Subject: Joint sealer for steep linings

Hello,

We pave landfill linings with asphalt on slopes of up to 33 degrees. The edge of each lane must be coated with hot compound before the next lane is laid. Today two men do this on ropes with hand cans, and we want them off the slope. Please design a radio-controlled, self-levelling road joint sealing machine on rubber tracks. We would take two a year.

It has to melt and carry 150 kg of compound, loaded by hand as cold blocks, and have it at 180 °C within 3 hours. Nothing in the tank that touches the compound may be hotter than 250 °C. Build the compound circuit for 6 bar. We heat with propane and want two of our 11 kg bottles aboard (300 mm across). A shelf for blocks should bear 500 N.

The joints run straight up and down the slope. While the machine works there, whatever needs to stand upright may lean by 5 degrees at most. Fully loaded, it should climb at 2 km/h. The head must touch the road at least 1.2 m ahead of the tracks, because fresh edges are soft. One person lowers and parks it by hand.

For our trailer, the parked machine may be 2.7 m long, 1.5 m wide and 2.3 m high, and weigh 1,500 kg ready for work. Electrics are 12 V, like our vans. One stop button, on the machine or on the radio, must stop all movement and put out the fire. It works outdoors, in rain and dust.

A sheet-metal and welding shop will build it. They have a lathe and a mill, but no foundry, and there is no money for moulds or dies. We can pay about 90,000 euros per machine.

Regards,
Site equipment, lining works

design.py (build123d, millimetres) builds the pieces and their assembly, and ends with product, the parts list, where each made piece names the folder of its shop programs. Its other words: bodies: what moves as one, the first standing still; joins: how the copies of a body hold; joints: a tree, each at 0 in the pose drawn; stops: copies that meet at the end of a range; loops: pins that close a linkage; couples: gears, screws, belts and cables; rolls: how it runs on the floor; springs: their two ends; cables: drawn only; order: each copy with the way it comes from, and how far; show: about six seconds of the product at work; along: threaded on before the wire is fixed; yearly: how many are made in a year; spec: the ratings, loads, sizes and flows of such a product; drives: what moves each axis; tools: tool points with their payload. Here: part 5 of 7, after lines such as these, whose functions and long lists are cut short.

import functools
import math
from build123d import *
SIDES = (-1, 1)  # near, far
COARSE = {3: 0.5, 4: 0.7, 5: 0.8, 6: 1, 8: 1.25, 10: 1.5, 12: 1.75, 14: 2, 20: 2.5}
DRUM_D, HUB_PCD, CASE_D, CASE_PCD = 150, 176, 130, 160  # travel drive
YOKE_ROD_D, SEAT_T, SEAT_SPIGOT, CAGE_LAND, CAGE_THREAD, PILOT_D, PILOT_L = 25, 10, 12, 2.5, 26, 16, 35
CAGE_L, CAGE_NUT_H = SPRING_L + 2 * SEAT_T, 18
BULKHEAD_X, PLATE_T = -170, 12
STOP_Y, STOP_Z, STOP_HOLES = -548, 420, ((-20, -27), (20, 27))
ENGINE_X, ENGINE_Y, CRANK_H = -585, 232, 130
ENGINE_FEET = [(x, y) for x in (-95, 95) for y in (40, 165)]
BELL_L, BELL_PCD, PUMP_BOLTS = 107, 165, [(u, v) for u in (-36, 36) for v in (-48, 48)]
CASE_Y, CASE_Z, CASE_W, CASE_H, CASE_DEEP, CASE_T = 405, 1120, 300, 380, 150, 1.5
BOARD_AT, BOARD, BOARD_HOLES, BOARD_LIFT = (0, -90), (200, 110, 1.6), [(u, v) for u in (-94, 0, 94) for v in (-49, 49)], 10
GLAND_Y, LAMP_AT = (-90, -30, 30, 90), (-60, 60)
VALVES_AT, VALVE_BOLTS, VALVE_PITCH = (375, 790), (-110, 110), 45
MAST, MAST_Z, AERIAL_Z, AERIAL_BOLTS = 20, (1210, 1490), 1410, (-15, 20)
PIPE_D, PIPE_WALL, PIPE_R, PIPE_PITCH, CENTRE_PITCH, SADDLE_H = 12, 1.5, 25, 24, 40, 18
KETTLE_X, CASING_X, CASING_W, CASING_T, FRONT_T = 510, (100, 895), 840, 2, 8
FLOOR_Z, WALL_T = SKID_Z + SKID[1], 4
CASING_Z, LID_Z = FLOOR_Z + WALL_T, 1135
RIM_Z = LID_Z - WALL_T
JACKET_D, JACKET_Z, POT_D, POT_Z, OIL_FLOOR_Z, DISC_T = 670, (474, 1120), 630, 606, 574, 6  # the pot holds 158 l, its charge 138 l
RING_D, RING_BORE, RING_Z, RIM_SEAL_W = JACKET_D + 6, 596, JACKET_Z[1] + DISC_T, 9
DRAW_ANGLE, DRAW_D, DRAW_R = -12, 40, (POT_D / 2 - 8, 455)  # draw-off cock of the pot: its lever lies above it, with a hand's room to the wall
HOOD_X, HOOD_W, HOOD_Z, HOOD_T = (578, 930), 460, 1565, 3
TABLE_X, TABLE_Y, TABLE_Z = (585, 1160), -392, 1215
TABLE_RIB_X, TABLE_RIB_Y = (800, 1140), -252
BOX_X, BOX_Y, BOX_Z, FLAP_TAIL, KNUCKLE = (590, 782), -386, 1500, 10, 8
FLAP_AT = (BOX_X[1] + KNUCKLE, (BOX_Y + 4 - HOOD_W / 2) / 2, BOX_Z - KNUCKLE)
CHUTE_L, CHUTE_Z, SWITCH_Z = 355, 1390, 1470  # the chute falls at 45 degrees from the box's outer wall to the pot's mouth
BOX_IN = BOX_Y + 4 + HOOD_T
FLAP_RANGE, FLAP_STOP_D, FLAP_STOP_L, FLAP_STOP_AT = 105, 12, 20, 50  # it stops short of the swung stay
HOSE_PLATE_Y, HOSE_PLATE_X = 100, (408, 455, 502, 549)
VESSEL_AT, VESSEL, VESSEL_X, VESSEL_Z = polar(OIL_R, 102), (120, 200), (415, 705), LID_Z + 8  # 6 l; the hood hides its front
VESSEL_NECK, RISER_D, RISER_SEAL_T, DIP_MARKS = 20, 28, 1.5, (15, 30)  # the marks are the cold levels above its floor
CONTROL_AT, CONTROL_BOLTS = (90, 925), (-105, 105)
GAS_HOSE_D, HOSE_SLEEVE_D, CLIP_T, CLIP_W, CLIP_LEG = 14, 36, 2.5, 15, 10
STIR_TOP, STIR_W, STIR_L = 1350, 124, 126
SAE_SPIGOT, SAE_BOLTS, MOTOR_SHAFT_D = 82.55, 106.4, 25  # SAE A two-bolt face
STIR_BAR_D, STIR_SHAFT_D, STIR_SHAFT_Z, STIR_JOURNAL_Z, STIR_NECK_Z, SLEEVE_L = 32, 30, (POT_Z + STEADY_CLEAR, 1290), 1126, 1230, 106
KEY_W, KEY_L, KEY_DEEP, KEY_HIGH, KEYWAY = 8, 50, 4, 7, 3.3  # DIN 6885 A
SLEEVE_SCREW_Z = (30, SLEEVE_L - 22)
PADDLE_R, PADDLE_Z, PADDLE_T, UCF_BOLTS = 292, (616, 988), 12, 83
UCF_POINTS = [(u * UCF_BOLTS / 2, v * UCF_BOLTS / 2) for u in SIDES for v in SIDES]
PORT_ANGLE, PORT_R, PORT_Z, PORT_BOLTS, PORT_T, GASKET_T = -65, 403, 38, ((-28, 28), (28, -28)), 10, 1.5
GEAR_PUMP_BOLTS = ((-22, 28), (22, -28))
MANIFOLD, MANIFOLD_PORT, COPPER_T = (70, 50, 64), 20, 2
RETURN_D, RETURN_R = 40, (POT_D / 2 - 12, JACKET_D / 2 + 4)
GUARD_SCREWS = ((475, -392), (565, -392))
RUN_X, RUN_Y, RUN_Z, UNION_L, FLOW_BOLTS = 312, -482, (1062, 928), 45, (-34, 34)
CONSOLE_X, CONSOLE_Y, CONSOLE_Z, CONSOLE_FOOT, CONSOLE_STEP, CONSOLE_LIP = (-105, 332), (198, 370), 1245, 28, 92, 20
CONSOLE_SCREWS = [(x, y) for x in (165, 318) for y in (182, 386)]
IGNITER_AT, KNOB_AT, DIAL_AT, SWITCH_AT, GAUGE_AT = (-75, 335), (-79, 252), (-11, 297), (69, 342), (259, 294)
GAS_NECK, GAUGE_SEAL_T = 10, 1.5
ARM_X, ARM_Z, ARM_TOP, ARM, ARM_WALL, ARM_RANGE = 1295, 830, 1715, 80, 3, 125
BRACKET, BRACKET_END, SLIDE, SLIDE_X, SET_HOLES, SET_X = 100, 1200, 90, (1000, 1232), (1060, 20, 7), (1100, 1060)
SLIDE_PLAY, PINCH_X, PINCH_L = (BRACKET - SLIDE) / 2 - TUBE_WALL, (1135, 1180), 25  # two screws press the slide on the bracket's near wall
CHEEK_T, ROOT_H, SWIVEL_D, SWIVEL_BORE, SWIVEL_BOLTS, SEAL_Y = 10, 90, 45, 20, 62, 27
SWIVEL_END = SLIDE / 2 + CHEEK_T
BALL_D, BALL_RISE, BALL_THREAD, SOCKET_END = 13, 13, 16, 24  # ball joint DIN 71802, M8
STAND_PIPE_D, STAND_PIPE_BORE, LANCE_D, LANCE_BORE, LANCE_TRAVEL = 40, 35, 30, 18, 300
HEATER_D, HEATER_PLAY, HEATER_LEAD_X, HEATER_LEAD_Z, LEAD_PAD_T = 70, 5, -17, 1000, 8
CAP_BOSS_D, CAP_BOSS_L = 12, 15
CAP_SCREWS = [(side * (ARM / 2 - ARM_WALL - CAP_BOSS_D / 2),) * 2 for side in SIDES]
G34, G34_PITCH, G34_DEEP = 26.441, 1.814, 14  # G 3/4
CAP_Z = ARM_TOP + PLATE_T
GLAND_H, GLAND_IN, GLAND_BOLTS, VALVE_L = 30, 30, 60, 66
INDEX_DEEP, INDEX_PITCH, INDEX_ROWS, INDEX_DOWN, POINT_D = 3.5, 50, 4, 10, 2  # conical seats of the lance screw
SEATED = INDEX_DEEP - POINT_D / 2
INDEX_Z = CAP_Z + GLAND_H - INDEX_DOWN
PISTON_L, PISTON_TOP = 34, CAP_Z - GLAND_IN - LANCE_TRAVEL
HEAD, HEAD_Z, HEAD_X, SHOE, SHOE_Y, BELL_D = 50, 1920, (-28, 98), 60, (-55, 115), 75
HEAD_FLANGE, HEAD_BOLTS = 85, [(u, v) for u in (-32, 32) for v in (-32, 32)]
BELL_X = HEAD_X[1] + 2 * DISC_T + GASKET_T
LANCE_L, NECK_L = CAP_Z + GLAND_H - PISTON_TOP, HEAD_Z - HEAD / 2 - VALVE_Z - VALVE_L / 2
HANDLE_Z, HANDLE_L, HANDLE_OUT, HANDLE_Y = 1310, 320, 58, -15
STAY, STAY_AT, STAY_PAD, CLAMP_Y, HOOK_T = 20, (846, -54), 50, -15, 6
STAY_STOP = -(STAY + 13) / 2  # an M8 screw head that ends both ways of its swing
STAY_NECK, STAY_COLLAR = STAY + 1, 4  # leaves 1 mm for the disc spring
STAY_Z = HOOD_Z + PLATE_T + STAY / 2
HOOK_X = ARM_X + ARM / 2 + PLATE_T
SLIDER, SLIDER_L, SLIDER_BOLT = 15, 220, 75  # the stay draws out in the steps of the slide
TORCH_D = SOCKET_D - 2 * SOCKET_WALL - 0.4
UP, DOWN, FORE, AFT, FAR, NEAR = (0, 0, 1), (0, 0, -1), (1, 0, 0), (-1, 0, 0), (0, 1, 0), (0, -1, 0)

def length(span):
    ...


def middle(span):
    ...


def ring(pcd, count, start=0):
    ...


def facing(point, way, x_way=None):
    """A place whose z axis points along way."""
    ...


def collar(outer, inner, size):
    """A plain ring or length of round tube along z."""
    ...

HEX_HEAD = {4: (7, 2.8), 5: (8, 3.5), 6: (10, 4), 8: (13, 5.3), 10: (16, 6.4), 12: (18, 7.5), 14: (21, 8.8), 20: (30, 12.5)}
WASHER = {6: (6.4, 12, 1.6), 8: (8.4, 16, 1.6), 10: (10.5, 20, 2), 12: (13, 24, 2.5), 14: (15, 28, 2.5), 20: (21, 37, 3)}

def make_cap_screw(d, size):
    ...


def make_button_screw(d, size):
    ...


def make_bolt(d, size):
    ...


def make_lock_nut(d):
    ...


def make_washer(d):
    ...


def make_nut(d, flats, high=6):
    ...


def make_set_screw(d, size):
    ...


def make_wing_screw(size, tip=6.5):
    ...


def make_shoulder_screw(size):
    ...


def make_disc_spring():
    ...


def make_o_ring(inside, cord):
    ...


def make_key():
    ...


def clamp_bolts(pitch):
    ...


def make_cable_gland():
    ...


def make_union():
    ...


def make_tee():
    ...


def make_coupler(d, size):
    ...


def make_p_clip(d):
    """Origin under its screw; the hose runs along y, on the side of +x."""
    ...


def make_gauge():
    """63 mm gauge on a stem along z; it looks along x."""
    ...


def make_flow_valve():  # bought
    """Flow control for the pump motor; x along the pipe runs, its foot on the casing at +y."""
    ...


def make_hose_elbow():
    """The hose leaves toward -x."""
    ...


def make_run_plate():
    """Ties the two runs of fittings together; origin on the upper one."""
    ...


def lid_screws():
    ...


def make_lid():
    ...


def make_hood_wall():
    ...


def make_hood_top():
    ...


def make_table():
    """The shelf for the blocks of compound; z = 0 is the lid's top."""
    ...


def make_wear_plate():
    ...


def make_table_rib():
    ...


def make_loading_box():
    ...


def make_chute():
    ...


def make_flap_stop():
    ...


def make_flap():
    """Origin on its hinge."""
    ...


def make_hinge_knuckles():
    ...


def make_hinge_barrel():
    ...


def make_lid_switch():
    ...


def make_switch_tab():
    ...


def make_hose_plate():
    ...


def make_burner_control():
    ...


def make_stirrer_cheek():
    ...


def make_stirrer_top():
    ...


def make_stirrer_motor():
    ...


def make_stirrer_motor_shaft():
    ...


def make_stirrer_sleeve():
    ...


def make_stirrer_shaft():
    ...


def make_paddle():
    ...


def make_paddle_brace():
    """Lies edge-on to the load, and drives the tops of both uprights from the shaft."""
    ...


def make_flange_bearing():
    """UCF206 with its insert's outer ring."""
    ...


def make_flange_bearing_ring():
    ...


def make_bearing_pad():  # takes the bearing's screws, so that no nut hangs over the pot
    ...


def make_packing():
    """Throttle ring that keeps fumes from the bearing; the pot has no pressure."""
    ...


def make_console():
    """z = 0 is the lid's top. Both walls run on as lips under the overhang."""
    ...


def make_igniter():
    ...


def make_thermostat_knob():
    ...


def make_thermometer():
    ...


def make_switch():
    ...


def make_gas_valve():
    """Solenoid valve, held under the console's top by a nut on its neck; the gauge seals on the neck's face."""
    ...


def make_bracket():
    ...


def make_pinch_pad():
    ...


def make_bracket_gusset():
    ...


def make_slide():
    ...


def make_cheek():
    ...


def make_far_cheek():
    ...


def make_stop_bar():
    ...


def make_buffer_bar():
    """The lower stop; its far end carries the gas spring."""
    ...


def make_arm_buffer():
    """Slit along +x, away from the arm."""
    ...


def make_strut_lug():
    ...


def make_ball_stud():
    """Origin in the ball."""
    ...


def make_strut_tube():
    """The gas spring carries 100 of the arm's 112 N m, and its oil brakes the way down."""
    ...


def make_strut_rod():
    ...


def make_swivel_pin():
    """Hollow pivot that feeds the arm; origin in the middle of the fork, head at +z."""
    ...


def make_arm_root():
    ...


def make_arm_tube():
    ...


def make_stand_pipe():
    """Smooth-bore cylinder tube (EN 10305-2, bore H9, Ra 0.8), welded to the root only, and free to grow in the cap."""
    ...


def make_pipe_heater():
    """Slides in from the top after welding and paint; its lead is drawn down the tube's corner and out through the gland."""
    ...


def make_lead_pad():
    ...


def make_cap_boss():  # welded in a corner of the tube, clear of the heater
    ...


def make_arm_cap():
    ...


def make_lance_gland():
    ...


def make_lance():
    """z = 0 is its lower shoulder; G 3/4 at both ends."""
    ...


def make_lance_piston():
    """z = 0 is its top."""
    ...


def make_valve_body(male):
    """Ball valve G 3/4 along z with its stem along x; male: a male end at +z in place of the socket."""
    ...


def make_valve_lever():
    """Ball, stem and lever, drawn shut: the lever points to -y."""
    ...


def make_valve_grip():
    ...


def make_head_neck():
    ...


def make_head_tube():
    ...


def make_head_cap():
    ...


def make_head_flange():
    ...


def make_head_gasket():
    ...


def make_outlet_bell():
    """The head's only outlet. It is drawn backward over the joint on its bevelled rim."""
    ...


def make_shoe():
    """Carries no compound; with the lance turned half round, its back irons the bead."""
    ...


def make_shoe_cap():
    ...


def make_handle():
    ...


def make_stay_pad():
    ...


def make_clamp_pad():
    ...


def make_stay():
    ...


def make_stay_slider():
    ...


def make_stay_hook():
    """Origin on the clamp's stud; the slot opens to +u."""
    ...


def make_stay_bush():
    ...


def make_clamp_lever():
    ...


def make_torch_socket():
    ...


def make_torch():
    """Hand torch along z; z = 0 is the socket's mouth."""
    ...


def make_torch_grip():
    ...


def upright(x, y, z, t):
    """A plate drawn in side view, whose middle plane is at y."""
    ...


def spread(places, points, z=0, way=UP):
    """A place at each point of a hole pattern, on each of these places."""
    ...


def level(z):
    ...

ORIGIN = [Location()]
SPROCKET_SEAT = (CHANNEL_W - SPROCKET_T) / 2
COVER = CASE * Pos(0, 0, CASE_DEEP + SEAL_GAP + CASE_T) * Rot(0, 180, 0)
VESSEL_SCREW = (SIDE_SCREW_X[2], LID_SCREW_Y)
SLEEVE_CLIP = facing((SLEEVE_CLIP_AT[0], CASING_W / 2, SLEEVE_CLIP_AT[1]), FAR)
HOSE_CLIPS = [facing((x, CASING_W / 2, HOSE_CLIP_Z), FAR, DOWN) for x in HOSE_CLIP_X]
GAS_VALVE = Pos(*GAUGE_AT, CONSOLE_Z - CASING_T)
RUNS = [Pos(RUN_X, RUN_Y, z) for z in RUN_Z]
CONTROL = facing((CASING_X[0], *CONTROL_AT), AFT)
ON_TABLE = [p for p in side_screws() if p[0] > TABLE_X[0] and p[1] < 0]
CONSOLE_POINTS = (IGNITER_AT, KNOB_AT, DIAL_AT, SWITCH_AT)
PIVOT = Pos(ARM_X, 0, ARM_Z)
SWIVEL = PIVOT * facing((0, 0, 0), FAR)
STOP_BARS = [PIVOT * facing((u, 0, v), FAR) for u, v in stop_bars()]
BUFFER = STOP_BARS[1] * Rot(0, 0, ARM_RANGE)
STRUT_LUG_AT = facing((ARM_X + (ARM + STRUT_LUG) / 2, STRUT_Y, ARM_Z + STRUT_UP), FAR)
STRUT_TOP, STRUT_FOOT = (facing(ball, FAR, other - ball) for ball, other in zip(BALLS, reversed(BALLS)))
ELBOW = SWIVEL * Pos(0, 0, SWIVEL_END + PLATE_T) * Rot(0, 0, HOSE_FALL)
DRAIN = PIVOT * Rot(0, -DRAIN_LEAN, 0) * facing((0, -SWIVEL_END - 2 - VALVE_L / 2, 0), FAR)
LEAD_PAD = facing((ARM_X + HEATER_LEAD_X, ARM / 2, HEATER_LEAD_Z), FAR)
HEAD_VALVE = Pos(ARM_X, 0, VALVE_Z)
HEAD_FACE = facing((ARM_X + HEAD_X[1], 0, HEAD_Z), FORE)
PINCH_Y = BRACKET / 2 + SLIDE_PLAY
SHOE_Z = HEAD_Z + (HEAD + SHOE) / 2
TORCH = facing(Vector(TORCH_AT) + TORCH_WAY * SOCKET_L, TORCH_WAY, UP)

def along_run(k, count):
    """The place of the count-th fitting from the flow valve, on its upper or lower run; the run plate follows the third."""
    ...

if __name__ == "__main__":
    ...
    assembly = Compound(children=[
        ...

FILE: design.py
        RUNS[0] * make_flow_valve(),  # Flow valve-1
        *[along_run(k, count) * make_union() for k, count in ((0, -1), (0, 1), (0, 3), (0, 4), (1, -1), (1, 1), (1, 3))],  # Union
        *[along_run(k, 2) * make_tee() for k in (0, 1)],  # Tee
        along_run(0, 3) * Pos(0, 0, UNION_L) * Rot(0, 0, 180) * make_run_plate(),  # Run plate-1
        along_run(0, 5) * make_coupler(30, 66),  # Coupler socket-1
        along_run(1, 4) * make_coupler(24, 100),  # Coupler plug-1
        along_run(1, -2) * make_gauge(),  # Gauge-1
        GAS_VALVE * Pos(0, 0, GAS_NECK + GAUGE_SEAL_T) * make_gauge(),  # Gas gauge-1
        *[place * make_bolt(6, 16) for place in [RUNS[0] * facing((u, -CASING_W / 2 - RUN_Y - 6, 0), NEAR) for u in FLOW_BOLTS] + spread([CONTROL], [(u, 0) for u in CONTROL_BOLTS], 5)],  # Casing bolt
        *[place * make_nut(6, HEX_HEAD[6][0]) for place in [RUNS[0] * facing((u, CASING_T - CASING_W / 2 - RUN_Y, 0), FAR) for u in FLOW_BOLTS] + spread([CONTROL], [(u, 0) for u in CONTROL_BOLTS], -CASING_T, DOWN)],  # Casing nut
        CONTROL * make_burner_control(),  # Burner control-1
        SLEEVE_CLIP * make_p_clip(HOSE_SLEEVE_D),  # Sleeve clip-1
        *[place * make_p_clip(GAS_HOSE_D) for place in HOSE_CLIPS],  # Hose clip
        *[place * make_bolt(6, 12) for place in spread([SLEEVE_CLIP, *HOSE_CLIPS], [(0, 0)], CLIP_T)],  # Clip bolt
        *[place * make_nut(6, HEX_HEAD[6][0]) for place in spread([SLEEVE_CLIP, *HOSE_CLIPS], [(0, 0)], -CASING_T, DOWN)],  # Clip nut
        level(RIM_Z) * make_lid(),  # Lid-1
        *[Pos(*point, LID_Z + WALL_T * (point in ON_TABLE)) * make_button_screw(6, 16) for point in lid_screws() if point != VESSEL_SCREW],  # Lid screw
        Pos(HOOD_X[0], 0, LID_Z) * make_hood_wall(),  # Hood wall-1
        Pos(HOOD_X[0], 0, LID_Z) * make_hood_top(),  # Hood top-1
        Pos(0, 0, LID_Z) * make_table(),  # Table-1
        Pos(0, 0, TABLE_Z) * make_wear_plate(),  # Wear plate-1
        upright(0, TABLE_RIB_Y, LID_Z, WALL_T) * make_table_rib(),  # Table rib-1
        Pos(BOX_X[0], -HOOD_W / 2, TABLE_Z) * make_loading_box(),  # Loading box-1
        facing((middle(BOX_X), BOX_IN, CHUTE_Z), (0, 1, 1)) * make_chute(),  # Chute-1
        Pos(FLAP_AT[0], -HOOD_W / 2, FLAP_AT[2]) * Rot(0, FLAP_RANGE, 0) * facing((-FLAP_STOP_AT, 0, KNUCKLE + HOOD_T + FLAP_STOP_D / 2), NEAR) * make_flap_stop(),  # Flap stop-1
        Pos(*FLAP_AT) * make_flap(),  # Flap-1
        Pos(*FLAP_AT) * make_hinge_knuckles(),  # Hinge knuckles-1
        Pos(*FLAP_AT) * make_hinge_barrel(),  # Hinge barrel-1
        Pos(BOX_X[0], FLAP_AT[1], SWITCH_Z) * make_switch_tab(),  # Switch tab-1
        facing((BOX_X[0] - 12, FLAP_AT[1], BOX_Z - 2), DOWN) * make_lid_switch(),  # Lid switch-1
        facing((BOX_X[0] - 12, FLAP_AT[1], SWITCH_Z), DOWN) * make_nut(12, 17),  # Switch nut-1
        Pos(0, HOSE_PLATE_Y, HOOD_Z) * make_hose_plate(),  # Hose plate-1

        *[upright(KETTLE_X, side * (STIR_W + DISC_T) / 2, (LID_Z + STIR_TOP - PLATE_T) / 2, DISC_T) * make_stirrer_cheek() for side in SIDES],  # Stirrer cheek
        level(STIR_TOP - PLATE_T) * make_stirrer_top(),  # Stirrer top-1
        level(STIR_TOP) * make_stirrer_motor(),  # Stirrer motor-1
        level(STIR_TOP) * make_stirrer_motor_shaft(),  # Stirrer motor shaft-1
        *[place * make_bolt(12, 25) for place in spread([level(STIR_TOP)], [(0, side * SAE_BOLTS / 2) for side in SIDES], 14)],  # Stirrer motor bolt
        level(STIR_NECK_Z) * make_stirrer_sleeve(),  # Stirrer sleeve-1
        *[level(STIR_NECK_Z + z) * facing((-MOTOR_SHAFT_D / 2 - 12, 0, 0), AFT) * make_set_screw(8, 12) for z in SLEEVE_SCREW_Z],  # Sleeve screw
        level(STIR_SHAFT_Z[0]) * make_stirrer_shaft(),  # Stirrer shaft-1
        level((STIR_NECK_Z + STIR_SHAFT_Z[1]) / 2) * facing((MOTOR_SHAFT_D / 2 - KEY_DEEP, 0, 0), FORE, UP) * make_key(),  # Key-1
        *[level(PADDLE_Z[0]) * facing((0, 0, 0), (side, 0, 0), (0, side, 0)) * make_paddle() for side in SIDES],  # Paddle
        level(PADDLE_Z[1]) * Rot(0, 0, 90) * make_paddle_brace(),  # Paddle brace-1
        level(LID_Z) * make_flange_bearing(),  # Flange bearing-1
        level(LID_Z) * make_flange_bearing_ring(),  # Flange bearing ring-1
        level(LID_Z + 35.5) * facing((-STIR_SHAFT_D / 2 - 6, 0, 0), AFT) * make_set_screw(6, 6),  # Ring screw-1
        level(LID_Z) * make_packing(),  # Packing-1
        *[place * make_bolt(10, 30) for place in spread([level(LID_Z)], UCF_POINTS, 14)],  # Bearing bolt
        level(RIM_Z - PLATE_T) * make_bearing_pad(),  # Bearing pad-1

        Pos(0, 0, LID_Z) * make_console(),  # Console-1
        *[place * make_button_screw(4, 8) for place in spread(ORIGIN, [*CONSOLE_SCREWS, *GUARD_SCREWS], LID_Z + CASING_T)],  # Console screw
        Pos(*IGNITER_AT, CONSOLE_Z) * make_igniter(),  # Igniter-1
        Pos(*KNOB_AT, CONSOLE_Z) * make_thermostat_knob(),  # Thermostat-1
        Pos(*DIAL_AT, CONSOLE_Z) * make_thermometer(),  # Thermometer-1
        Pos(*SWITCH_AT, CONSOLE_Z) * make_switch(),  # Switch-1
        *[place * make_nut(16, 22) for place in spread(ORIGIN, CONSOLE_POINTS, CONSOLE_Z - CASING_T, DOWN) + spread([COVER], [(-LAMP_AT[0], LAMP_AT[1])], CASE_T)],  # Panel nut
        GAS_VALVE * make_gas_valve(),  # Gas valve-1
        Pos(*GAUGE_AT, CONSOLE_Z) * make_nut(24, 30),  # Valve nut-1
        GAS_VALVE * Pos(0, 0, GAS_NECK) * collar(22, 18.2, GAUGE_SEAL_T),  # Gauge seal-1

        Pos(CASING_X[1], SLIDE_PLAY, ARM_Z) * make_bracket(),  # Bracket-1
        facing((middle(PINCH_X), PINCH_Y, ARM_Z), FAR) * make_pinch_pad(),  # Pinch pad-1
        *[facing((x, SLIDE / 2 + PINCH_L, ARM_Z), FAR) * make_bolt(10, PINCH_L) for x in PINCH_X],  # Pinch screw
        *[facing((x, PINCH_Y + PLATE_T, ARM_Z), FAR) * make_nut(10, HEX_HEAD[10][0], 5) for x in PINCH_X],  # Pinch nut
        facing((CASING_X[1], 0, ARM_Z - BRACKET / 2), NEAR) * make_bracket_gusset(),  # Bracket gusset-1
        Pos(SLIDE_X[0], 0, ARM_Z) * make_slide(),  # Slide-1
        Pos(SET_X[0], 0, ARM_Z + BRACKET / 2) * make_shoulder_screw(BRACKET),  # Slide bolt-1
        facing((SET_X[0], 0, ARM_Z - BRACKET / 2), DOWN) * make_washer(8),  # Slide washer-1
        facing((SET_X[0], 0, ARM_Z - BRACKET / 2 - WASHER[8][2]), DOWN) * make_lock_nut(8),  # Slide nut-1
        upright(ARM_X, -(SLIDE + CHEEK_T) / 2, ARM_Z, CHEEK_T) * make_cheek(),  # Cheek-1
        upright(ARM_X, (SLIDE + CHEEK_T) / 2, ARM_Z, CHEEK_T) * make_far_cheek(),  # Far cheek-1
        STOP_BARS[0] * make_stop_bar(),  # Stop bar-1
        STOP_BARS[1] * make_buffer_bar(),  # Buffer bar-1
        BUFFER * make_arm_buffer(),  # Arm buffer-1
        STRUT_LUG_AT * make_strut_lug(),  # Strut lug-1
        STRUT_TOP * make_ball_stud(),  # Strut top stud-1
        STRUT_TOP * make_strut_tube(),  # Strut tube-1
        STRUT_FOOT * make_strut_rod(),  # Strut rod-1
        STRUT_FOOT * make_ball_stud(),  # Strut foot stud-1
        SWIVEL * make_swivel_pin(),  # Swivel pin-1
        *[SWIVEL * Pos(0, 0, side * SEAL_Y) * make_o_ring(40, 3) for side in SIDES],  # Swivel seal
        *[place * make_cap_screw(6, 20) for place in spread([SWIVEL], ring(SWIVEL_BOLTS, 2), SWIVEL_END + PLATE_T)],  # Swivel screw
        ELBOW * make_hose_elbow(),  # Swivel elbow-1
        DRAIN * make_valve_body(True),  # Drain valve-1
        HEAD_VALVE * make_valve_body(False),  # Head valve-1
        DRAIN * make_valve_lever(),  # Drain lever-1
        HEAD_VALVE * make_valve_lever(),  # Head lever-1
        DRAIN * make_valve_grip(),  # Drain grip-1
        HEAD_VALVE * make_valve_grip(),  # Head grip-1
        PIVOT * facing((0, 0, 0), NEAR) * make_arm_root(),  # Arm root-1
        PIVOT * Pos(0, 0, ROOT_H / 2) * make_arm_tube(),  # Arm tube-1
        PIVOT * Pos(0, 0, ROOT_H / 2) * make_stand_pipe(),  # Stand pipe-1
        PIVOT * Pos(0, 0, ROOT_H / 2) * make_pipe_heater(),  # Pipe heater-1
        LEAD_PAD * make_lead_pad(),  # Lead pad-1
        LEAD_PAD * Pos(0, 0, LEAD_PAD_T) * make_cable_gland(),  # Lead gland-1
        *[place * make_cap_boss() for place in spread([Pos(ARM_X, 0, ARM_TOP)], CAP_SCREWS, -CAP_BOSS_L)],  # Cap boss
        Pos(ARM_X, 0, ARM_TOP) * make_arm_cap(),  # Arm cap-1
        *[place * make_cap_screw(6, 25) for place in spread([Pos(ARM_X, 0, CAP_Z)], CAP_SCREWS)],  # Arm cap screw
        Pos(ARM_X + ARM / 2, HANDLE_Y, HANDLE_Z) * make_handle(),  # Handle-1
        facing((ARM_X + ARM / 2, CLAMP_Y, STAY_Z), FORE) * make_clamp_pad(),  # Clamp pad-1
        facing((HOOK_X + HOOK_T, CLAMP_Y, STAY_Z), FORE, (0, -0.5, -1)) * make_clamp_lever(),  # Clamp lever-1
        Pos(ARM_X, 0, CAP_Z) * make_lance_gland(),  # Lance gland-1
        *[place * make_cap_screw(6, 16) for place in spread([Pos(ARM_X, 0, CAP_Z)], ring(GLAND_BOLTS, 2, 45), 8)],  # Gland screw
        facing((ARM_X - LANCE_D / 2 + SEATED - 20, 0, INDEX_Z), AFT) * make_wing_screw(20, POINT_D),  # Lance screw-1
        Pos(ARM_X, 0, PISTON_TOP) * make_lance(),  # Lance-1
        Pos(ARM_X, 0, PISTON_TOP) * make_lance_piston(),  # Lance piston-1
        Pos(ARM_X, 0, PISTON_TOP - PISTON_L + 9 - 4.15 / 2) * make_o_ring(30, 3),  # Lance seal-1
        HEAD_VALVE * Pos(0, 0, VALVE_L / 2) * make_head_neck(),  # Head neck-1
        Pos(ARM_X, 0, HEAD_Z) * make_head_tube(),  # Head tube-1
        facing((ARM_X + HEAD_X[0], 0, HEAD_Z), AFT) * make_head_cap(),  # Head cap-1
        *[HEAD_FACE * Pos(0, 0, z) * make_head_flange() for z in (0, DISC_T + GASKET_T)],  # Head flange
        HEAD_FACE * Pos(0, 0, DISC_T) * make_head_gasket(),  # Head gasket-1
        *[place * make_cap_screw(6, 25) for place in spread([HEAD_FACE], HEAD_BOLTS, 0, DOWN)],  # Head screw
        *[place * make_nut(6, HEX_HEAD[6][0]) for place in spread([HEAD_FACE], HEAD_BOLTS, BELL_X - HEAD_X[1])],  # Head nut
        facing((ARM_X + BELL_X, 0, HEAD_Z), FORE) * make_outlet_bell(),  # Outlet bell-1
        Pos(ARM_X, 0, SHOE_Z) * make_shoe(),  # Shoe-1
        *[facing((ARM_X, y - side * ARM_WALL, SHOE_Z), (0, side, 0)) * make_shoe_cap() for y, side in zip(SHOE_Y, SIDES)],  # Shoe cap
        Pos(*STAY_AT, HOOD_Z) * make_stay_pad(),  # Stay pad-1
        Pos(*STAY_AT, STAY_Z) * make_stay(),  # Stay-1
        Pos(HOOK_X, STAY_AT[1], STAY_Z) * make_stay_slider(),  # Stay slider-1
        Pos(HOOK_X - SLIDER_BOLT, STAY_AT[1], STAY_Z + STAY / 2) * make_bolt(6, 30),  # Slider bolt-1
        facing((HOOK_X - SLIDER_BOLT, STAY_AT[1], STAY_Z - STAY / 2), DOWN) * make_lock_nut(6),  # Slider nut-1
        facing((HOOK_X, CLAMP_Y, STAY_Z), FORE) * make_stay_hook(),  # Stay hook-1
        Pos(*STAY_AT, HOOD_Z + PLATE_T) * make_stay_bush(),  # Stay bush-1
        Pos(*STAY_AT, HOOD_Z + PLATE_T + STAY) * make_disc_spring(),  # Stay spring-1
        Pos(*STAY_AT, HOOD_Z + PLATE_T + STAY_NECK + STAY_COLLAR) * make_bolt(8, 35),  # Stay bolt-1
        Pos(*STAY_AT, HOOD_Z + PLATE_T) * Pos(STAY_STOP, STAY_STOP, 0) * make_cap_screw(8, 10),  # Stay stop-1
        TORCH * facing((0, 0, 0), DOWN, NEAR) * make_torch_socket(),  # Torch socket-1
        TORCH * make_torch(),  # Torch-1
        TORCH * make_torch_grip(),  # Torch grip-1
        TORCH * facing((-TORCH_D / 2 - 12, 0, -22), AFT) * make_wing_screw(12),  # Torch screw-1
    ])


# ---------------------------------------------------------------- the product

STEEL, S355, C45, CHROME_MOLY, FREE_CUTTING, BRONZE = "mild steel S235", "structural steel S355", "steel C45", "alloy steel 42CrMo4", "free-cutting steel 11SMnPb30", "phosphor bronze"
STAINLESS = "stainless steel 304"
WHITE, BLACK, YELLOW, RED, ZINC = "white paint", "black paint", "#f2d600 paint", "#c81e14 paint", "zinc steel"  # on kettle and arm the black is a silicone paint for 600 C
RUBBER, PLASTIC, ALLOY = "black rubber", "black plastic", "aluminium"


def made(count, finish, material=STEEL, **words):
    return count, {"material": material, "finish": finish, **words}


def standard(count, name, **words):
    return count, {"bought": name, **words}


def bought(count, name, finish, material, grams, *threads, **words):
    listed = {"threads": [one for group in threads for one in group]} if threads else {}
    return count, {"bought": name, "finish": finish, "material": material, "grams": grams, **listed, **words}


def taps(d, points, way, depth, pitch=None, male=False):
    """Threads that run from these points along way."""
    return [{"male": male, "d": d, "pitch": pitch or COARSE[d], "from": list(Vector(*p)), "to": list(Vector(*p) + Vector(way) * depth)} for p in points]


def stud(d, depth, pitch=None, z=0):
    return taps(d, [(0, 0, z)], DOWN, depth, pitch, male=True)


TRAVEL_DRIVE = "hydraulic travel drive, axial piston motor 12 cc with planetary gearbox 30:1, 870 N m at 180 bar, with spring brake"
ENGINE_NAME = "petrol engine, Vanguard V-twin 627 cc, 23 hp, 12 V starter with key switch, fuel shut-off solenoid and 50 A alternator, with muffler and guard"
CYLINDER = "hydraulic cylinder 63/40 x 600, head flange, load-holding valves, spherical rod eye GE 30, 180 bar"
PILLOW = "cast-iron pillow block bearing for a 40 mm shaft, bolts 137 apart"
IDLER_BEARING = "double-row ball bearing 4204-2RS, 20 x 47 x 18"
FLANGE_UNIT = "square flange bearing for a 30 mm shaft, high-temperature grease, bolts 83 apart"
STOP_STATION = "emergency stop station 68 x 68, 70 mm head, 2 NC"
BOTTLE_NAME = "propane bottle 11 kg with valve"
STACK = "triple hydraulic gear pump 5.5 + 5.5 + 5.5 cc, 180 bar"
RETURN_FILTER = "tank-top return filter 90 l/min with clogging gauge"
PIPE_CLAMP = "clamp for three 12 mm pipes 24 apart, with weld-on base"
CENTRE_CLAMP = "clamp for three 12 mm pipes 40 apart, with weld-on base"
TOGGLE_NAME = "vertical toggle clamp, 5 kN"
PUMP_MOTOR_NAME = "orbital hydraulic motor 32 cc, 45 N m, shaft 16"
COMPOUND_PUMP_NAME = "bitumen gear pump 32 cc, cast iron, packed gland, 220 C"
STIRRER_MOTOR = "orbital hydraulic motor 250 cc, 300 N m, SAE A flange, shaft 25"
FLAP_HINGE = "weld-on hinge 130 x 14, three-part"
HEAD_VALVE_NAME = "ball valve G 3/4, steel, 220 C, two sockets"
DRAIN_VALVE_NAME = "ball valve G 3/4, steel, 220 C, male and socket"
TORCH_NAME = "propane hand torch 40 mm with needle valve"
HOSE_ELBOW = "elbow hose end DN 19, M27 x 2"
GAS_SPRING = "gas spring 10/22, stroke 200, length 504, 900 N, ball sockets, oil-damped inward"
METAL_LOCK_NUT = "all-metal prevailing torque nut M6, ISO 7042"
UNION_THREADS = stud(18, 10, 1.5) + taps(18, [(0, 0, UNION_L)], DOWN, 11, 1.5)

# Screws without a lock nut are set with medium thread lock, on the kettle with the grade for 230 C; it also seals those that enter tank and enclosure.
UNDERCARRIAGE = {
    "Track frame": made(2, BLACK), "Frame bulkhead": made(2, BLACK), "Frame diaphragm": made(2, BLACK), "Motor plate": made(2, BLACK, S355), "Motor gusset": made(4, BLACK), "Rear axle tube": made(1, BLACK), "Front axle tube": made(1, BLACK),
    "Hinge plate": made(4, WHITE), "Hinge web": made(2, WHITE), "Eye lug": made(2, BLACK), "Rest post": made(2, BLACK), "Rest pad": made(2, BLACK), "Mudguard arm": made(4, WHITE), "Mudguard": made(2, WHITE),
    "Track": bought(2, "rubber track 230 x 72 x 40, endless belt with steel cores", RUBBER, "rubber", 42000),
    "Travel drive case": bought(2, TRAVEL_DRIVE, BLACK, "cast iron", 12000, taps(12, ring(CASE_PCD, 6), UP, 18)),
    "Travel drive hub": bought(2, TRAVEL_DRIVE, BLACK, "steel", 11000, taps(10, [(*p, SPROCKET_SEAT) for p in ring(HUB_PCD, 6)], DOWN, 20)),
    "Drive screw": standard(12, "ISO4762 M12x25"), "Sprocket": made(2, BLACK, C45), "Sprocket screw": standard(12, "ISO4762 M10x35"),
    "Roller": made(6, BLACK, C45), "Roller axle": made(6, "blackened steel", C45),
    "Bearing inner ring": standard(12, "BEARING 6204"), "Bearing outer ring": standard(12, "BEARING 6204"),  # 2RS, greased for life; seals and balls are left out
    "Idler bearing inner ring": bought(4, IDLER_BEARING, "steel", "steel", 40), "Idler bearing outer ring": bought(4, IDLER_BEARING, "steel", "steel", 100),  # seals and balls are left out
    "Shim": bought(16, "shim ring DIN 988 20 x 28 x 2", "steel", "steel", 5),
    "Roller washer": standard(12, "ISO7089 M12"), "Roller bolt": standard(12, "ISO4017 M12x30"),
    "Idler hub": made(2, BLACK, C45), "Idler rim": made(2, BLACK), "Idler axle": made(2, "blackened steel", C45),
    "Yoke arm": made(4, BLACK), "Yoke back": made(2, BLACK), "Yoke rod": made(2, BLACK, S355, threads=stud(20, CAGE_THREAD - CAGE_LAND - 3.15, z=PLATE_T + CAGE_L + CAGE_THREAD)), "Guide bush": made(4, "bronze", BRONZE), "Idler bolt": standard(4, "ISO4017 M12x40"),
    "Spring seat": made(4, BLACK), "Recoil spring": made(2, BLACK, "spring steel"), "Cage washer": standard(2, "ISO7089 M20"), "Cage nut": standard(2, "ISO4032 M20"),
    "Track adjuster": bought(2, "grease track adjuster, 65 stroke, for 230 mm track", BLACK, "steel", 3000, taps(14, [(0, 0)], UP, 20, 1.5)),
    "Grease valve": bought(2, "track grease valve M14 x 1.5 with long hexagon and nipple", ZINC, "steel", 135, stud(14, 28, 1.5)),
    "Hinge pin": made(2, ZINC, C45), "Eye pin": made(1, ZINC, C45),
    "Circlip": bought(3, "shaft circlip DIN 471 30 x 1.5, groove 28.6 x 1.6", "blackened steel", "spring steel", 3, flexible=True),
}
FRAME = {
    "Rail": made(2, WHITE), "Rail screw": standard(4, "ISO4762 M10x12"), "Cross tube": made(2, WHITE), "Beam": made(2, WHITE), "Stub": made(4, WHITE), "Tie": made(2, WHITE),

    "Frame plug": bought(6, "ribbed tube plug 80 x 80", "white plastic", "LDPE", 40),
    "Hinge boss": made(2, WHITE), "Hinge bush": bought(4, "wrapped composite bush 30 x 34 x 30", "bronze", "steel", 44), "Wing": made(2, WHITE),
    "Near deck": made(1, WHITE), "Far deck": made(1, WHITE), "Deck end": made(3, WHITE), "Stop plate": made(1, WHITE), "Lashing boss": made(2, WHITE),
    "Eye bolt": bought(2, "eye bolt DIN580 M20, 1200 kg, steel C15E, zinc-plated", ZINC, "steel", 419, stud(20, 30)),
    "Centre deck": made(1, WHITE), "Bottle deck": made(1, WHITE), "Deck foot": made(2, WHITE), "Foot screw": standard(4, "ISO7380 M6x16", finish=ZINC), "Bottle holder": made(2, WHITE),
    "Gas bottle": bought(1, BOTTLE_NAME, RED, "steel", 23500), "Bottle valve": bought(1, BOTTLE_NAME, "brass", "brass", 500), "Outlet cap": bought(1, BOTTLE_NAME, PLASTIC, "PA6", 6),
    "Bottle strap": bought(1, "lashing strap 25 mm, 1.2 m", "#f08020 plastic", "fabric", 35),
    "Spare strap": bought(1, "lashing strap 25 mm, 0.6 m", "#f08020 plastic", "fabric", 20), "Ratchet": bought(2, "strap ratchet 25 mm", ZINC, "steel", 170),
    "Stop base": bought(1, STOP_STATION, "dark grey plastic", "PC", 70, taps(4, STOP_HOLES, UP, 10)), "Stop lid": bought(1, STOP_STATION, "yellow plastic", "PC", 80),
    "Stop head": bought(1, STOP_STATION, "red plastic", "PC", 40), "Stop screw": standard(2, "ISO4762 M4x12"), "Stop grommet": bought(1, "push-in grommet for a 16 mm hole", RUBBER, "rubber EPDM", 1),
    "Outer pipe": made(1, ZINC), "Middle pipe": made(1, ZINC), "Inner pipe": made(1, ZINC), "Centre pipe": made(3, ZINC),
    "Pipe cradle": bought(3, PIPE_CLAMP, ZINC, "steel", 225, taps(6, clamp_bolts(PIPE_PITCH), UP, SADDLE_H)), "Pipe saddle": bought(3, PIPE_CLAMP, ALLOY, ALLOY, 80),
    "Centre cradle": bought(2, CENTRE_CLAMP, ZINC, "steel", 350, taps(6, clamp_bolts(CENTRE_PITCH), UP, SADDLE_H)), "Centre saddle": bought(2, CENTRE_CLAMP, ALLOY, ALLOY, 120), "Saddle bolt": standard(10, "ISO4017 M6x30"),
    "Pipe coupling": bought(9, "straight cutting ring coupling 12 L, with hose end", ZINC, "steel", 115), "Pipe elbow": bought(3, "cutting ring elbow 12 L, with hose end", ZINC, "steel", 160),
    "Toggle clamp": bought(1, TOGGLE_NAME, ZINC, "steel", 1100), "Toggle grip": bought(1, TOGGLE_NAME, "red plastic", "PVC", 60),
    "Deck bolt": standard(6, "ISO4017 M6x16"), "Deck nut": standard(8, "ISO7040 M6"),
    "Tower wall": made(2, WHITE), "Tower top": made(2, WHITE), "Spine": made(1, WHITE), "Spine bolt": standard(1, "ISO4017 M12x16"), "Spine foot": made(1, WHITE),
    "Pillow housing": bought(2, PILLOW, "light grey paint", "cast iron", 1720), "Pillow washer": standard(4, "ISO7089 M12"), "Pillow bolt": standard(4, "ISO4017 M12x35"),
    "Tank tub": made(1, WHITE), "Tank end": made(1, WHITE), "Tank back": made(1, WHITE), "Tank top": made(1, WHITE), "Post": made(5, WHITE), "Filler neck": made(1, WHITE),
    "Tank cover": made(1, WHITE), "Tank gasket": bought(1, "oil-proof gasket sheet NBR, 2 thick", RUBBER, "rubber NBR", 55), "Hatch bolt": standard(8, "ISO4017 M6x16"),
    "Level eye": bought(1, "oil level eye M20 x 1.5, with seal", ALLOY, ALLOY, 20, stud(20, 9, 1.5)), "Drain plug": bought(2, "screw plug DIN 910 M14 x 1.5, with copper ring", ZINC, "steel", 30, stud(14, 12, 1.5)),
    "Drain elbow": bought(2, "adjustable stud elbow 12 L, M18 x 1.5, with seal and hose end", ZINC, "steel", 150, stud(18, 10, 1.5)),
    "Filler cap": bought(1, "filler cap with breather M27 x 2", ZINC, "steel", 130, stud(27, 14, 2)),
    "Filter bridge": made(1, WHITE), "Bridge screw": standard(4, "ISO7380 M6x12", finish=ZINC),
    "Suction filter": bought(2, "tank-top suction filter 80 l/min", BLACK, ALLOY, 1900),
    "Return filter head": bought(1, RETURN_FILTER, ALLOY, ALLOY, 900), "Return filter cap": bought(1, RETURN_FILTER, PLASTIC, "PA6", 250), "Filter screw": standard(7, "ISO4762 M6x16"),
    "Gas regulator": bought(1, "propane regulator 1.5 bar, 8 kg/h, with hose-break valve and a 12 V 8 W shut-off valve, normally shut", "brass", "brass", 600, stud(6, 12)),
    "Stand wall": made(2, WHITE), "Engine plate": made(1, WHITE),
    "Engine block": bought(1, ENGINE_NAME, ALLOY, ALLOY, 28000, taps(10, [(*p, -CRANK_H) for p in ENGINE_FEET], UP, 24), taps(8, [(u, 0, v) for u, v in ring(BELL_PCD, 4, 45)], FAR, 20)),
    "Engine cowl": bought(1, ENGINE_NAME, BLACK, "steel", 2600), "Air cleaner": bought(1, ENGINE_NAME, PLASTIC, "PP", 900), "Oil cap": bought(1, ENGINE_NAME, "yellow plastic", "PA6", 20), "Dipstick": bought(1, ENGINE_NAME, "yellow plastic", "PA6", 10),
    "Muffler": bought(1, ENGINE_NAME, BLACK, "steel", 3800), "Muffler guard": bought(1, ENGINE_NAME, ZINC, "steel", 700), "Engine bolt": standard(4, "ISO4017 M10x25"),
    "Bell housing": bought(1, "bell housing, engine flange 165 to pump group 2", ALLOY, ALLOY, 1100, taps(8, [(*p, BELL_L) for p in PUMP_BOLTS], DOWN, 14)), "Bell bolt": standard(4, "ISO4017 M8x25"),
    "Pump stack": bought(1, STACK, ALLOY, ALLOY, 8500), "Stack screw": standard(4, "ISO4762 M8x25"),
    "Fuel tank": bought(1, "petrol tank 15 l with slanted filler, cap and pick-up", PLASTIC, "HDPE", 2200), "Fuel tank bolt": standard(2, "ISO4017 M8x25"), "Fuel tank nut": standard(2, "ISO7040 M8"),
    "Battery": bought(1, "starter battery 12 V 44 Ah, 207 x 175 x 175", PLASTIC, "PP", 11500), "Battery mat": bought(1, "self-adhesive ribbed rubber mat, 5 thick", RUBBER, "rubber", 150), "Battery tray": made(1, WHITE), "Battery strap": made(1, ZINC),
    "Master switch": bought(1, "battery master switch 12 V 250 A on a pole clamp, with two outlets for bolted strip fuses, 30 A and 40 A", PLASTIC, "PA6", 260),
    "Oil cooler": bought(1, "hydraulic oil cooler 8 kW at 40 K, 80 l/min, with 12 V 84 W fan and thermostat", BLACK, ALLOY, 9000), "Cooler bar": made(2, WHITE), "Cooler bolt": standard(4, "ISO4017 M8x16"),
    "Panel": made(1, WHITE), "Panel grommet": bought(1, "push-in grommet for a 60 mm hole", RUBBER, "rubber EPDM", 6), "Enclosure": made(1, WHITE), "Cover post": made(4, WHITE),
    "Cover seal": bought(1, "self-adhesive EPDM foam strip 9 x 5", RUBBER, "foam", 12), "Enclosure cover": made(1, WHITE), "Cover screw": standard(4, "ISO7380 M6x12", finish=ZINC),
    "Lamp": bought(1, "signal lamp 12 V 0.5 W, M16 x 1", "orange plastic", "PC", 25, stud(16, 14, 1)),
    "Controller board": made(1, "green", "FR4"),
    "Standoff": bought(6, "hexagon standoff M3 x 10, male and female", "brass", "brass", 2, stud(3, 6), taps(3, [(0, 0, BOARD_LIFT)], DOWN, 7)), "Board screw": standard(6, "ISO4762 M3x6"),
    "Receiver": bought(1, "radio remote receiver 12 V 3 W, CAN and stop outputs", "dark grey plastic", "PA6", 550), "Receiver screw": standard(4, "ISO4762 M6x30"), "Receiver nut": standard(4, "ISO7040 M6"),
    "Inclinometer": bought(1, "inclinometer sensor, 60 degrees each way, 12 V, 0.5 to 4.5 V", PLASTIC, "PA6", 90), "Sensor screw": standard(2, "ISO4762 M4x12"),
    "Cable gland": bought(5, "cable gland M20 x 1.5", PLASTIC, "PA6", 12, stud(20, 10, 1.5)),
    "Gland nut": bought(5, "gland lock nut M20 x 1.5", PLASTIC, "PA6", 3, taps(20, [(0, 0)], UP, 6, 1.5)),
    "Valve bank": bought(1, "proportional hydraulic valve bank, five spools, 12 V 18 W coils, with 180 bar relief, dump valve, 140 bar unloading valve and port reliefs on two spools", BLACK, "cast iron", 19000, taps(8, [(u, 0) for u in VALVE_BOLTS], UP, 18)),
    "Relay": bought(2, "sealed power relay 12 V 70 A, 2 W coil, with tab and a socket with a 3 A coil fuse", PLASTIC, "PA6", 70), "Relay screw": standard(2, "ISO4762 M5x8"),
    "Valve bolt": standard(2, "ISO4017 M8x16"), "Hose shelf": made(1, WHITE), "Mast": made(1, BLACK), "Mast plug": bought(1, "ribbed tube plug 20 x 20", PLASTIC, "LDPE", 3),
    "Aerial": bought(1, "aerial 433 MHz on a mounting base", PLASTIC, "PA6", 160, taps(5, [(0, 0, v) for v in AERIAL_BOLTS], AFT, 14)), "Aerial screw": standard(2, "ISO4762 M5x30"),
    "Bulkhead union": bought(5, "bulkhead union 12 L, M18 x 1.5, with hose ends", ZINC, "steel", 210, stud(18, 24, 1.5)),
    "Elbow union": bought(3, "bulkhead union 12 L, M18 x 1.5, with a straight and a bent hose end", ZINC, "steel", 260, stud(18, 24, 1.5)),
    "Gas tee": bought(1, "bulkhead tee for propane hose, M18 x 1.5, ends G 3/8 left hand", "brass", "brass", 210, stud(18, 24, 1.5)),
    "Union nut": bought(9, "bulkhead nut M18 x 1.5", ZINC, "steel", 12, taps(18, [(0, 0)], UP, 6, 1.5)),
    "Panel nut": bought(5, "panel nut M16 x 1", ZINC, "brass", 10, taps(16, [(0, 0)], UP, 6, 1)),
}
KETTLE = {
    "Skid": made(2, BLACK), "Skid foot": made(4, BLACK), "Kettle screw": standard(4, "ISO4762 M12x20"), "Skid plug": bought(4, "ribbed tube plug 80 x 50", PLASTIC, "PA6", 35),
    "Kettle floor": made(1, BLACK), "Jacket": made(1, BLACK), "Firebox floor": made(1, BLACK), "Jacket floor": made(1, "steel"), "Pot": made(1, "steel"), "Pot floor": made(1, "steel"), "Steady bearing": made(1, "steel"), "Jacket ring": made(1, "steel"),
    "Fire board": bought(1, "insulating board 25 thick, microporous with a ceramic fibre face, 1000 C", "white", "ceramic fibre", 2500),
    "Fire lining": bought(1, "ceramic fibre blanket 25 thick, 1260 C", "white", "ceramic fibre", 450),
    "Rim seal": bought(1, "soft knitted glass fibre packing, 8 round, graphited, 1.9 m, 450 C", "dark grey", "glass fibre", 60),
    "Oil riser": made(1, "steel", threads=taps(20, [(0, 0)], UP, VESSEL_Z - RISER_SEAL_T - RING_Z, 1.5)), "Riser seal": bought(1, "copper sealing ring DIN 7603, 20 x 26 x 1.5", "copper", "copper", 3),
    "Hollow screw": bought(1, "hollow screw M20 x 1.5 x 18, hexagon socket 12 right through", "steel", "steel", 38, stud(20, 18, 1.5)),
    "Vessel": made(1, BLACK), "Vessel end": made(2, BLACK), "Vessel foot": made(1, BLACK), "Vessel screw": standard(1, "ISO7380 M6x20", finish=ZINC), "Vessel neck": made(1, BLACK),
    "Breather": bought(1, "hooded breather plug M27 x 2 with dipstick, all steel", BLACK, "steel", 190, stud(27, 14, 2)),
    "Charge probe": bought(1, "temperature sensor Pt100 in a 12 mm pocket, G 3/4, with seal", "stainless steel", "stainless steel", 220, stud(G34, G34_DEEP, G34_PITCH)),
    "Oil stub": made(1, BLACK), "Pot stub": made(2, BLACK, threads=taps(G34, [(0, 0, length(DRAW_R))], DOWN, 16, G34_PITCH)),
    "Pot valve": bought(1, DRAIN_VALVE_NAME, ZINC, "steel", 420, taps(G34, [(0, 0, VALVE_L / 2)], UP, G34_DEEP, G34_PITCH, male=True), taps(G34, [(0, 0, -VALVE_L / 2)], UP, G34_DEEP + 1, G34_PITCH)),
    "Pot spout": bought(1, "long bend G 3/4, male, steel", ZINC, "steel", 210, stud(G34, G34_DEEP, G34_PITCH)),
    "Oil probe": bought(1, "temperature sensor Pt100, twin, with limiter, M10 pocket", "stainless steel", "stainless steel", 160, stud(10, 10)),
    "Flue stub": made(1, "stainless steel", STAINLESS), "Uptake": made(1, "stainless steel", STAINLESS), "Pass stub": made(2, "stainless steel", STAINLESS),
    "Pass shroud": made(1, "steel"), "Pass rib": made(2, "steel"), "Pass baffle": made(1, "steel"), "Pass end": made(2, "steel"),
    "Flue": made(1, BLACK), "Flue guard": made(1, BLACK), "Flue wool": bought(1, "ceramic fibre blanket 19 thick, 1260 C, foil-faced", ALLOY, "ceramic fibre", 70), "Burner sleeve": made(1, BLACK),
    "Burner": bought(1, "propane burner 12 kW with 12 V 18 W blower, spark and flame electrode", "stainless steel", "stainless steel", 1900), "Burner bolt": standard(1, "ISO4017 M6x12"),
    "Port gasket": bought(2, "flange gasket, graphite laminate 2 thick, for the pump's ports", "dark grey", "graphite", 6),
    "Suction stub": made(1, "steel"), "Strainer": made(1, "steel"), "Suction riser": made(1, "steel"), "Oil pocket": made(2, "steel"), "Pocket top": made(1, "steel"), "Pump seat": made(1, "steel"),
    "Port flange": made(1, "steel"), "Port bolt": standard(2, "ISO4762 M8x100"), "Feed pipe": made(1, "steel"), "Return stub": made(1, "steel"), "Manifold": made(1, "steel"),
    "Copper ring": bought(2, "copper sealing ring DIN 7603, 27 x 32 x 2", "copper", "copper", 4),
    "Return valve": bought(1, "relief valve 6 bar, 220 C, with a long stud M27 x 2", "steel", "steel", 340, stud(27, 12, 2, -length(RETURN_R) - COPPER_T)),
    "Outlet nipple": bought(1, HOSE_ELBOW, "blackened steel", "steel", 430, stud(27, 15, 2)),
    "Hose thermostat": bought(1, "thermostat 180 C and thermal cut-out 220 C for the compound hose, 12 V 16 A, in a silicone connection cap with band clamp", RUBBER, "silicone", 90),
    "Wool": bought(1, "stone wool lamella mat, 40 thick", "beige felt", "felt", 3600),
    "Casing": made(1, BLACK), "Front wall": made(1, BLACK), "Side bar": made(2, BLACK), "Rear bar": made(1, BLACK), "Motor rib": made(1, BLACK), "Pump rib": made(1, BLACK), "Pump tie": made(2, BLACK), "Recess": made(1, BLACK),
    "Pump motor": bought(1, PUMP_MOTOR_NAME, BLACK, "cast iron", 2300), "Pump motor screw": standard(2, "ISO4762 M8x20"),
    "Compound pump": bought(1, COMPOUND_PUMP_NAME, BLACK, "cast iron", 5200, taps(8, [(0, *p) for p in GEAR_PUMP_BOLTS], FORE, 14)),
    "Pump bolt": standard(2, "ISO4017 M8x20"), "Coupling guard": made(1, BLACK), "Run plate": made(1, BLACK),
    "Flow valve": bought(1, "hydraulic flow control valve with by-pass, 12 L ports", ZINC, "steel", 2300, *[taps(18, [(side * 22, 0, z) for z in (0, length(RUN_Z))], (-side, 0, 0), 11, 1.5) for side in SIDES]),
    "Union": bought(7, "swivel union 12 L, M18 x 1.5", ZINC, "steel", 85, UNION_THREADS), "Tee": bought(2, "swivel tee 12 L, M18 x 1.5", ZINC, "steel", 120, UNION_THREADS),
    "Coupler socket": bought(1, "flat-face quick coupler 12 L, socket", ZINC, "steel", 260, stud(18, 10, 1.5)), "Coupler plug": bought(1, "flat-face quick coupler 12 L, plug with dust cap", ZINC, "steel", 220, stud(18, 10, 1.5)),
    "Gauge": bought(1, "pressure gauge 63 mm, 0 to 250 bar, glycerine-filled, M18 x 1.5", "stainless steel", "stainless steel", 210, stud(18, 10, 1.5)),
    "Gas gauge": bought(1, "pressure gauge 63 mm, 0 to 4 bar, for propane, M18 x 1.5", "stainless steel", "stainless steel", 210, stud(18, 10, 1.5)),
    "Casing bolt": standard(4, "ISO4017 M6x16"), "Casing nut": bought(4, METAL_LOCK_NUT, ZINC, "steel", 3, taps(6, [(0, 0)], UP, 6)),
    "Sleeve clip": bought(1, "P-clip 36 mm, band 15 wide, rubber-lined steel, M6", ZINC, "steel", 24), "Hose clip": bought(2, "P-clip 14 mm, band 15 wide, rubber-lined steel, M6", ZINC, "steel", 12),
    "Clip bolt": standard(3, "ISO4017 M6x12"), "Clip nut": bought(3, METAL_LOCK_NUT, ZINC, "steel", 3, taps(6, [(0, 0)], UP, 6)),
    "Burner control": bought(1, "burner control 12 V 10 W with igniter, flame guard, two Pt100 inputs and overheat cut-out", "dark grey plastic", "PC", 800),
    "Lid": made(1, BLACK), "Lid screw": standard(15, "ISO7380 M6x16", finish=ZINC), "Hood wall": made(1, BLACK), "Hood top": made(1, BLACK), "Table": made(1, BLACK), "Table rib": made(1, BLACK), "Wear plate": made(1, BLACK), "Loading box": made(1, BLACK), "Chute": made(1, BLACK), "Flap stop": made(1, BLACK),
    "Hinge knuckles": bought(1, FLAP_HINGE, BLACK, "steel", 120), "Switch tab": made(1, BLACK, threads=taps(12, [(-12, 0)], UP, DISC_T, 1)),
    "Lid switch": bought(1, "inductive proximity switch M12 x 1, 12 V, range 4 mm", "chrome", "brass", 30, taps(12, [(0, 0)], UP, 45, 1, male=True)),
    "Switch nut": bought(1, "lock nut M12 x 1", "chrome", "brass", 6, taps(12, [(0, 0)], UP, 6, 1)), "Hose plate": made(1, BLACK),
    "Stirrer cheek": made(2, BLACK), "Stirrer top": made(1, BLACK), "Stirrer motor": bought(1, STIRRER_MOTOR, BLACK, "cast iron", 6700), "Stirrer motor bolt": standard(2, "ISO4017 M12x25"),
    "Flange bearing": bought(1, FLANGE_UNIT, BLACK, "cast iron", 960), "Packing": made(1, "white plastic", "PTFE"), "Bearing bolt": standard(4, "ISO4017 M10x30"), "Bearing pad": made(1, BLACK),
    "Console": made(1, YELLOW), "Console screw": standard(6, "ISO7380 M4x8", finish=ZINC),
    "Igniter": bought(1, "push button 12 V, burner start, M16 x 1", "chrome", "brass", 40, stud(16, 14, 1)), "Thermostat": bought(1, "set-point potentiometer with knob, 50 to 220 C, M16 x 1", PLASTIC, "PA6", 50, stud(16, 14, 1)),
    "Thermometer": bought(1, "thermometer 12 V, 0 to 250 C, M16 x 1", "chrome", "stainless steel", 90, stud(16, 14, 1)), "Switch": bought(1, "burner switch 12 V 10 A, M16 x 1", PLASTIC, "PA6", 35, stud(16, 14, 1)),
    "Gas valve": bought(1, "gas solenoid valve 12 V 8 W, normally shut", "brass", "brass", 620, taps(18, [(0, 0, GAS_NECK)], DOWN, 12, 1.5), stud(24, GAS_NECK, 1.5, GAS_NECK)),
    "Valve nut": bought(1, "panel nut M24 x 1.5", ZINC, "brass", 16, taps(24, [(0, 0)], UP, 6, 1.5)), "Gauge seal": bought(1, "copper sealing ring DIN 7603, 18 x 22 x 1.5", "copper", "copper", 2),
    "Bracket": made(1, BLACK), "Bracket gusset": made(1, BLACK), "Slide": made(1, BLACK), "Pinch pad": made(1, BLACK), "Pinch screw": standard(2, "ISO4017 M10x25"), "Pinch nut": standard(2, "ISO4035 M10"),
    "Slide bolt": bought(1, "shoulder screw 10 x 100, M8, ISO 7379, 12.9", "blackened steel", "steel", 76, stud(8, 13, z=-BRACKET)), "Slide washer": standard(1, "ISO7089 M8"), "Slide nut": standard(1, "ISO7040 M8"),
    "Cheek": made(1, BLACK), "Far cheek": made(1, BLACK), "Stop bar": made(1, BLACK), "Swivel pin": made(1, "bronze", BRONZE), "Swivel seal": standard(2, "ORING 40x3", material="rubber FKM"), "Swivel screw": standard(2, "ISO4762 M6x20"),
    "Swivel elbow": bought(1, HOSE_ELBOW, "blackened steel", "steel", 430, stud(27, 15, 2)),
    "Buffer bar": made(1, BLACK), "Arm buffer": bought(1, "silicone tube 20 x 32, 70 Shore A, 80 long, slit", RUBBER, "silicone", 46, flexible=True),
    "Strut foot stud": bought(1, GAS_SPRING, ZINC, "steel", 19, stud(8, BALL_THREAD, z=-BALL_RISE)),
    "Drain valve": bought(1, DRAIN_VALVE_NAME, ZINC, "steel", 420, taps(G34, [(0, 0, VALVE_L / 2)], UP, G34_DEEP, G34_PITCH, male=True)),
    "Stay pad": made(1, BLACK), "Stay bush": made(1, "bronze", BRONZE), "Stay bolt": standard(1, "ISO4017 M8x35"), "Stay stop": standard(1, "ISO4762 M8x10"),
    "Stay spring": bought(1, "disc spring DIN 2093 C, 25 x 12.2 x 0.7, 600 N", "blackened steel", "spring steel", 2, flexible=True),
    "Torch socket": made(1, BLACK), "Torch": bought(1, TORCH_NAME, "brass", "brass", 520), "Torch grip": bought(1, TORCH_NAME, "red plastic", "PA6", 110),
    "Torch screw": bought(1, "malleable iron wing bolt M8 x 12", "blackened steel", "steel", 20, stud(8, 12)),
}
MOVING = {
    "gimbal": {"Gimbal block": made(1, WHITE, S355), "Trunnion": made(2, "steel", C45), "Pillow ring": bought(2, PILLOW, "steel", "steel", 279), "Cross bush": bought(2, "wrapped composite bush 28 x 32 x 20", "bronze", "steel", 28)},
    "barrel": {"Gimbal hub": made(1, BLACK, C45), "Cross pin": made(2, "steel", C45), "Cylinder barrel": bought(1, CYLINDER, BLACK, "steel", 21000), "Flange screw": standard(6, "ISO4762 M10x25", finish=ZINC)},
    "rod": {"Cylinder rod": bought(1, CYLINDER, "chrome", "steel", 12500)},
    "crankshaft": {"Crankshaft": bought(1, ENGINE_NAME, "steel", "steel", 1000), "Engine coupling": bought(1, "jaw coupling 55 x 66, keyed 25.4 and 18", ALLOY, ALLOY, 380, taps(6, [(12.7, 0, 12)], FORE, 14.5)),
                   "Engine coupling screw": standard(1, "ISO4026 M6x10"), "Pump shaft": bought(1, STACK, "steel", "steel", 890)},
    "pump shaft": {"Pump motor shaft": bought(1, PUMP_MOTOR_NAME, "steel", "steel", 305), "Pump coupling": bought(1, "all-steel curved-tooth coupling 48 x 66, 150 N m, 250 C, keyed 16 and 20", "steel", "steel", 720, taps(6, [(10, 0, 12)], FORE, 14)),
                   "Pump coupling screw": standard(1, "ISO4026 M6x10"), "Compound pump shaft": bought(1, COMPOUND_PUMP_NAME, "steel", "steel", 710)},
    "agitator": {"Stirrer motor shaft": bought(1, STIRRER_MOTOR, "steel", "steel", 560), "Stirrer sleeve": made(1, "blackened steel", CHROME_MOLY), "Sleeve screw": standard(2, "ISO4026 M8x12"), "Stirrer shaft": made(1, "steel", CHROME_MOLY),
                 "Key": bought(1, "parallel key DIN6885 A 8 x 7 x 50, steel C45", "steel", "steel", 21), "Paddle": made(2, "steel"), "Paddle brace": made(1, "steel"),
                 "Flange bearing ring": bought(1, FLANGE_UNIT, "steel", "steel", 140, taps(6, [(-STIR_SHAFT_D / 2, 0, 35.5)], AFT, 4.8)), "Ring screw": standard(1, "ISO4026 M6x6")},
    "flap": {"Flap": made(1, BLACK), "Hinge barrel": bought(1, FLAP_HINGE, BLACK, "steel", 55)},
    "drain lever": {"Drain lever": bought(1, DRAIN_VALVE_NAME, ZINC, "steel", 170), "Drain grip": bought(1, DRAIN_VALVE_NAME, "#1050c8 plastic", "PVC", 15)},
    "pot lever": {"Pot lever": bought(1, DRAIN_VALVE_NAME, ZINC, "steel", 170), "Pot grip": bought(1, DRAIN_VALVE_NAME, "#1050c8 plastic", "PVC", 15)},
    "arm": {"Arm root": made(1, BLACK), "Arm tube": made(1, BLACK), "Stand pipe": made(1, "steel"), "Arm cap": made(1, BLACK), "Handle": made(1, BLACK), "Clamp pad": made(1, BLACK),
            "Pipe heater": bought(1, "insulated glass fibre heating sleeve for 40 mm pipe, 12 V 200 W, thermostat 180 C and thermal cut-out 220 C", "beige felt", "glass fibre", 650),
            "Lead pad": made(1, BLACK), "Lead gland": bought(1, "brass cable gland M20 x 1.5, silicone seal", "chrome", "brass", 45, stud(20, 10, 1.5)),
            "Cap boss": made(2, BLACK), "Arm cap screw": standard(2, "ISO4762 M6x25", finish=ZINC),
            "Strut lug": made(1, BLACK), "Strut top stud": bought(1, GAS_SPRING, ZINC, "steel", 19, stud(8, BALL_THREAD, z=-BALL_RISE)),
            "Lance gland": made(1, "blackened steel", FREE_CUTTING), "Gland screw": standard(2, "ISO4762 M6x16")},
    "strut tube": {"Strut tube": bought(1, GAS_SPRING, BLACK, "steel", 270)},
    "strut rod": {"Strut rod": bought(1, GAS_SPRING, "blackened steel", "steel", 180)},
    "clamp lever": {"Clamp lever": bought(1, "clamping lever 78, M10 x 20", "red paint", "zinc", 125, stud(10, 20))},
    "lance screw": {"Lance screw": bought(1, "malleable iron wing bolt M8 x 20, cone point", "blackened steel", "steel", 23, stud(8, 20))},
    "lance": {"Lance": made(1, ZINC, threads=stud(G34, G34_DEEP, G34_PITCH) + stud(G34, G34_DEEP, G34_PITCH, LANCE_L + G34_DEEP)),
              "Lance piston": made(1, "bronze", BRONZE, threads=taps(G34, [(0, 0)], DOWN, 16, G34_PITCH)), "Lance seal": standard(1, "ORING 30x3", material="rubber FKM"),
              "Head valve": bought(1, HEAD_VALVE_NAME, ZINC, "steel", 390, *[taps(G34, [(0, 0, side * VALVE_L / 2)], (0, 0, -side), G34_DEEP + 1, G34_PITCH) for side in SIDES]),
              "Head neck": made(1, BLACK), "Head tube": made(1, BLACK), "Head cap": made(1, BLACK), "Head flange": made(2, BLACK), "Outlet bell": made(1, BLACK), "Shoe": made(1, BLACK), "Shoe cap": made(2, BLACK),
              "Head gasket": bought(1, "gasket sheet, graphite laminate 2 thick", "dark grey", "graphite", 14), "Head screw": standard(4, "ISO4762 M6x25", finish=ZINC),
              "Head nut": bought(4, METAL_LOCK_NUT, ZINC, "steel", 3, taps(6, [(0, 0)], UP, 6))},
    "head lever": {"Head lever": bought(1, HEAD_VALVE_NAME, ZINC, "steel", 170), "Head grip": bought(1, HEAD_VALVE_NAME, "#1050c8 plastic", "PVC", 15)},
    "stay": {"Stay": made(1, BLACK), "Stay slider": made(1, BLACK), "Stay hook": made(1, BLACK), "Slider bolt": standard(1, "ISO4017 M6x30"), "Slider nut": standard(1, "ISO7040 M6")},
}
PIECES = {name: entry for table in (UNDERCARRIAGE, FRAME, KETTLE, *MOVING.values()) for name, entry in table.items()}


def copies(text):
    """"Rail, Stub-2, Post-1..4" names all rails, one stub and four posts."""
    found = []
    for item in text.split(", "):
        name, _, numbers = item.partition("-")
        first, _, last = numbers.partition("..")
        found += [f"{name}-{k}" for k in (range(int(first), int(last or first) + 1) if first else range(1, PIECES[name][0] + 1))]
    return found


def share(text, k, of=2):
    """The k-th share of each of these pieces."""
    parts = [copies(item) for item in text.split(", ")]
    return ", ".join(name for part in parts for name in part[k * len(part) // of:(k + 1) * len(part) // of])


def join(how, *pairs):
    """Each pair joins its first copy to all the others."""
    return [[one, other, how] for text in pairs for one in copies(text)[:1] for other in copies(text)[1:]]


def put(text, way=UP, travel=100, **words):
    straight = {} if "path" in words else {"from": [round(c, 4) for c in way], "travel": travel}
    return {"put": [text] if text[0] == "@" else copies(text), **straight, **words}


def in_turn(text, *way, **words):
    return [put(name, *way, **words) for name in copies(text)]
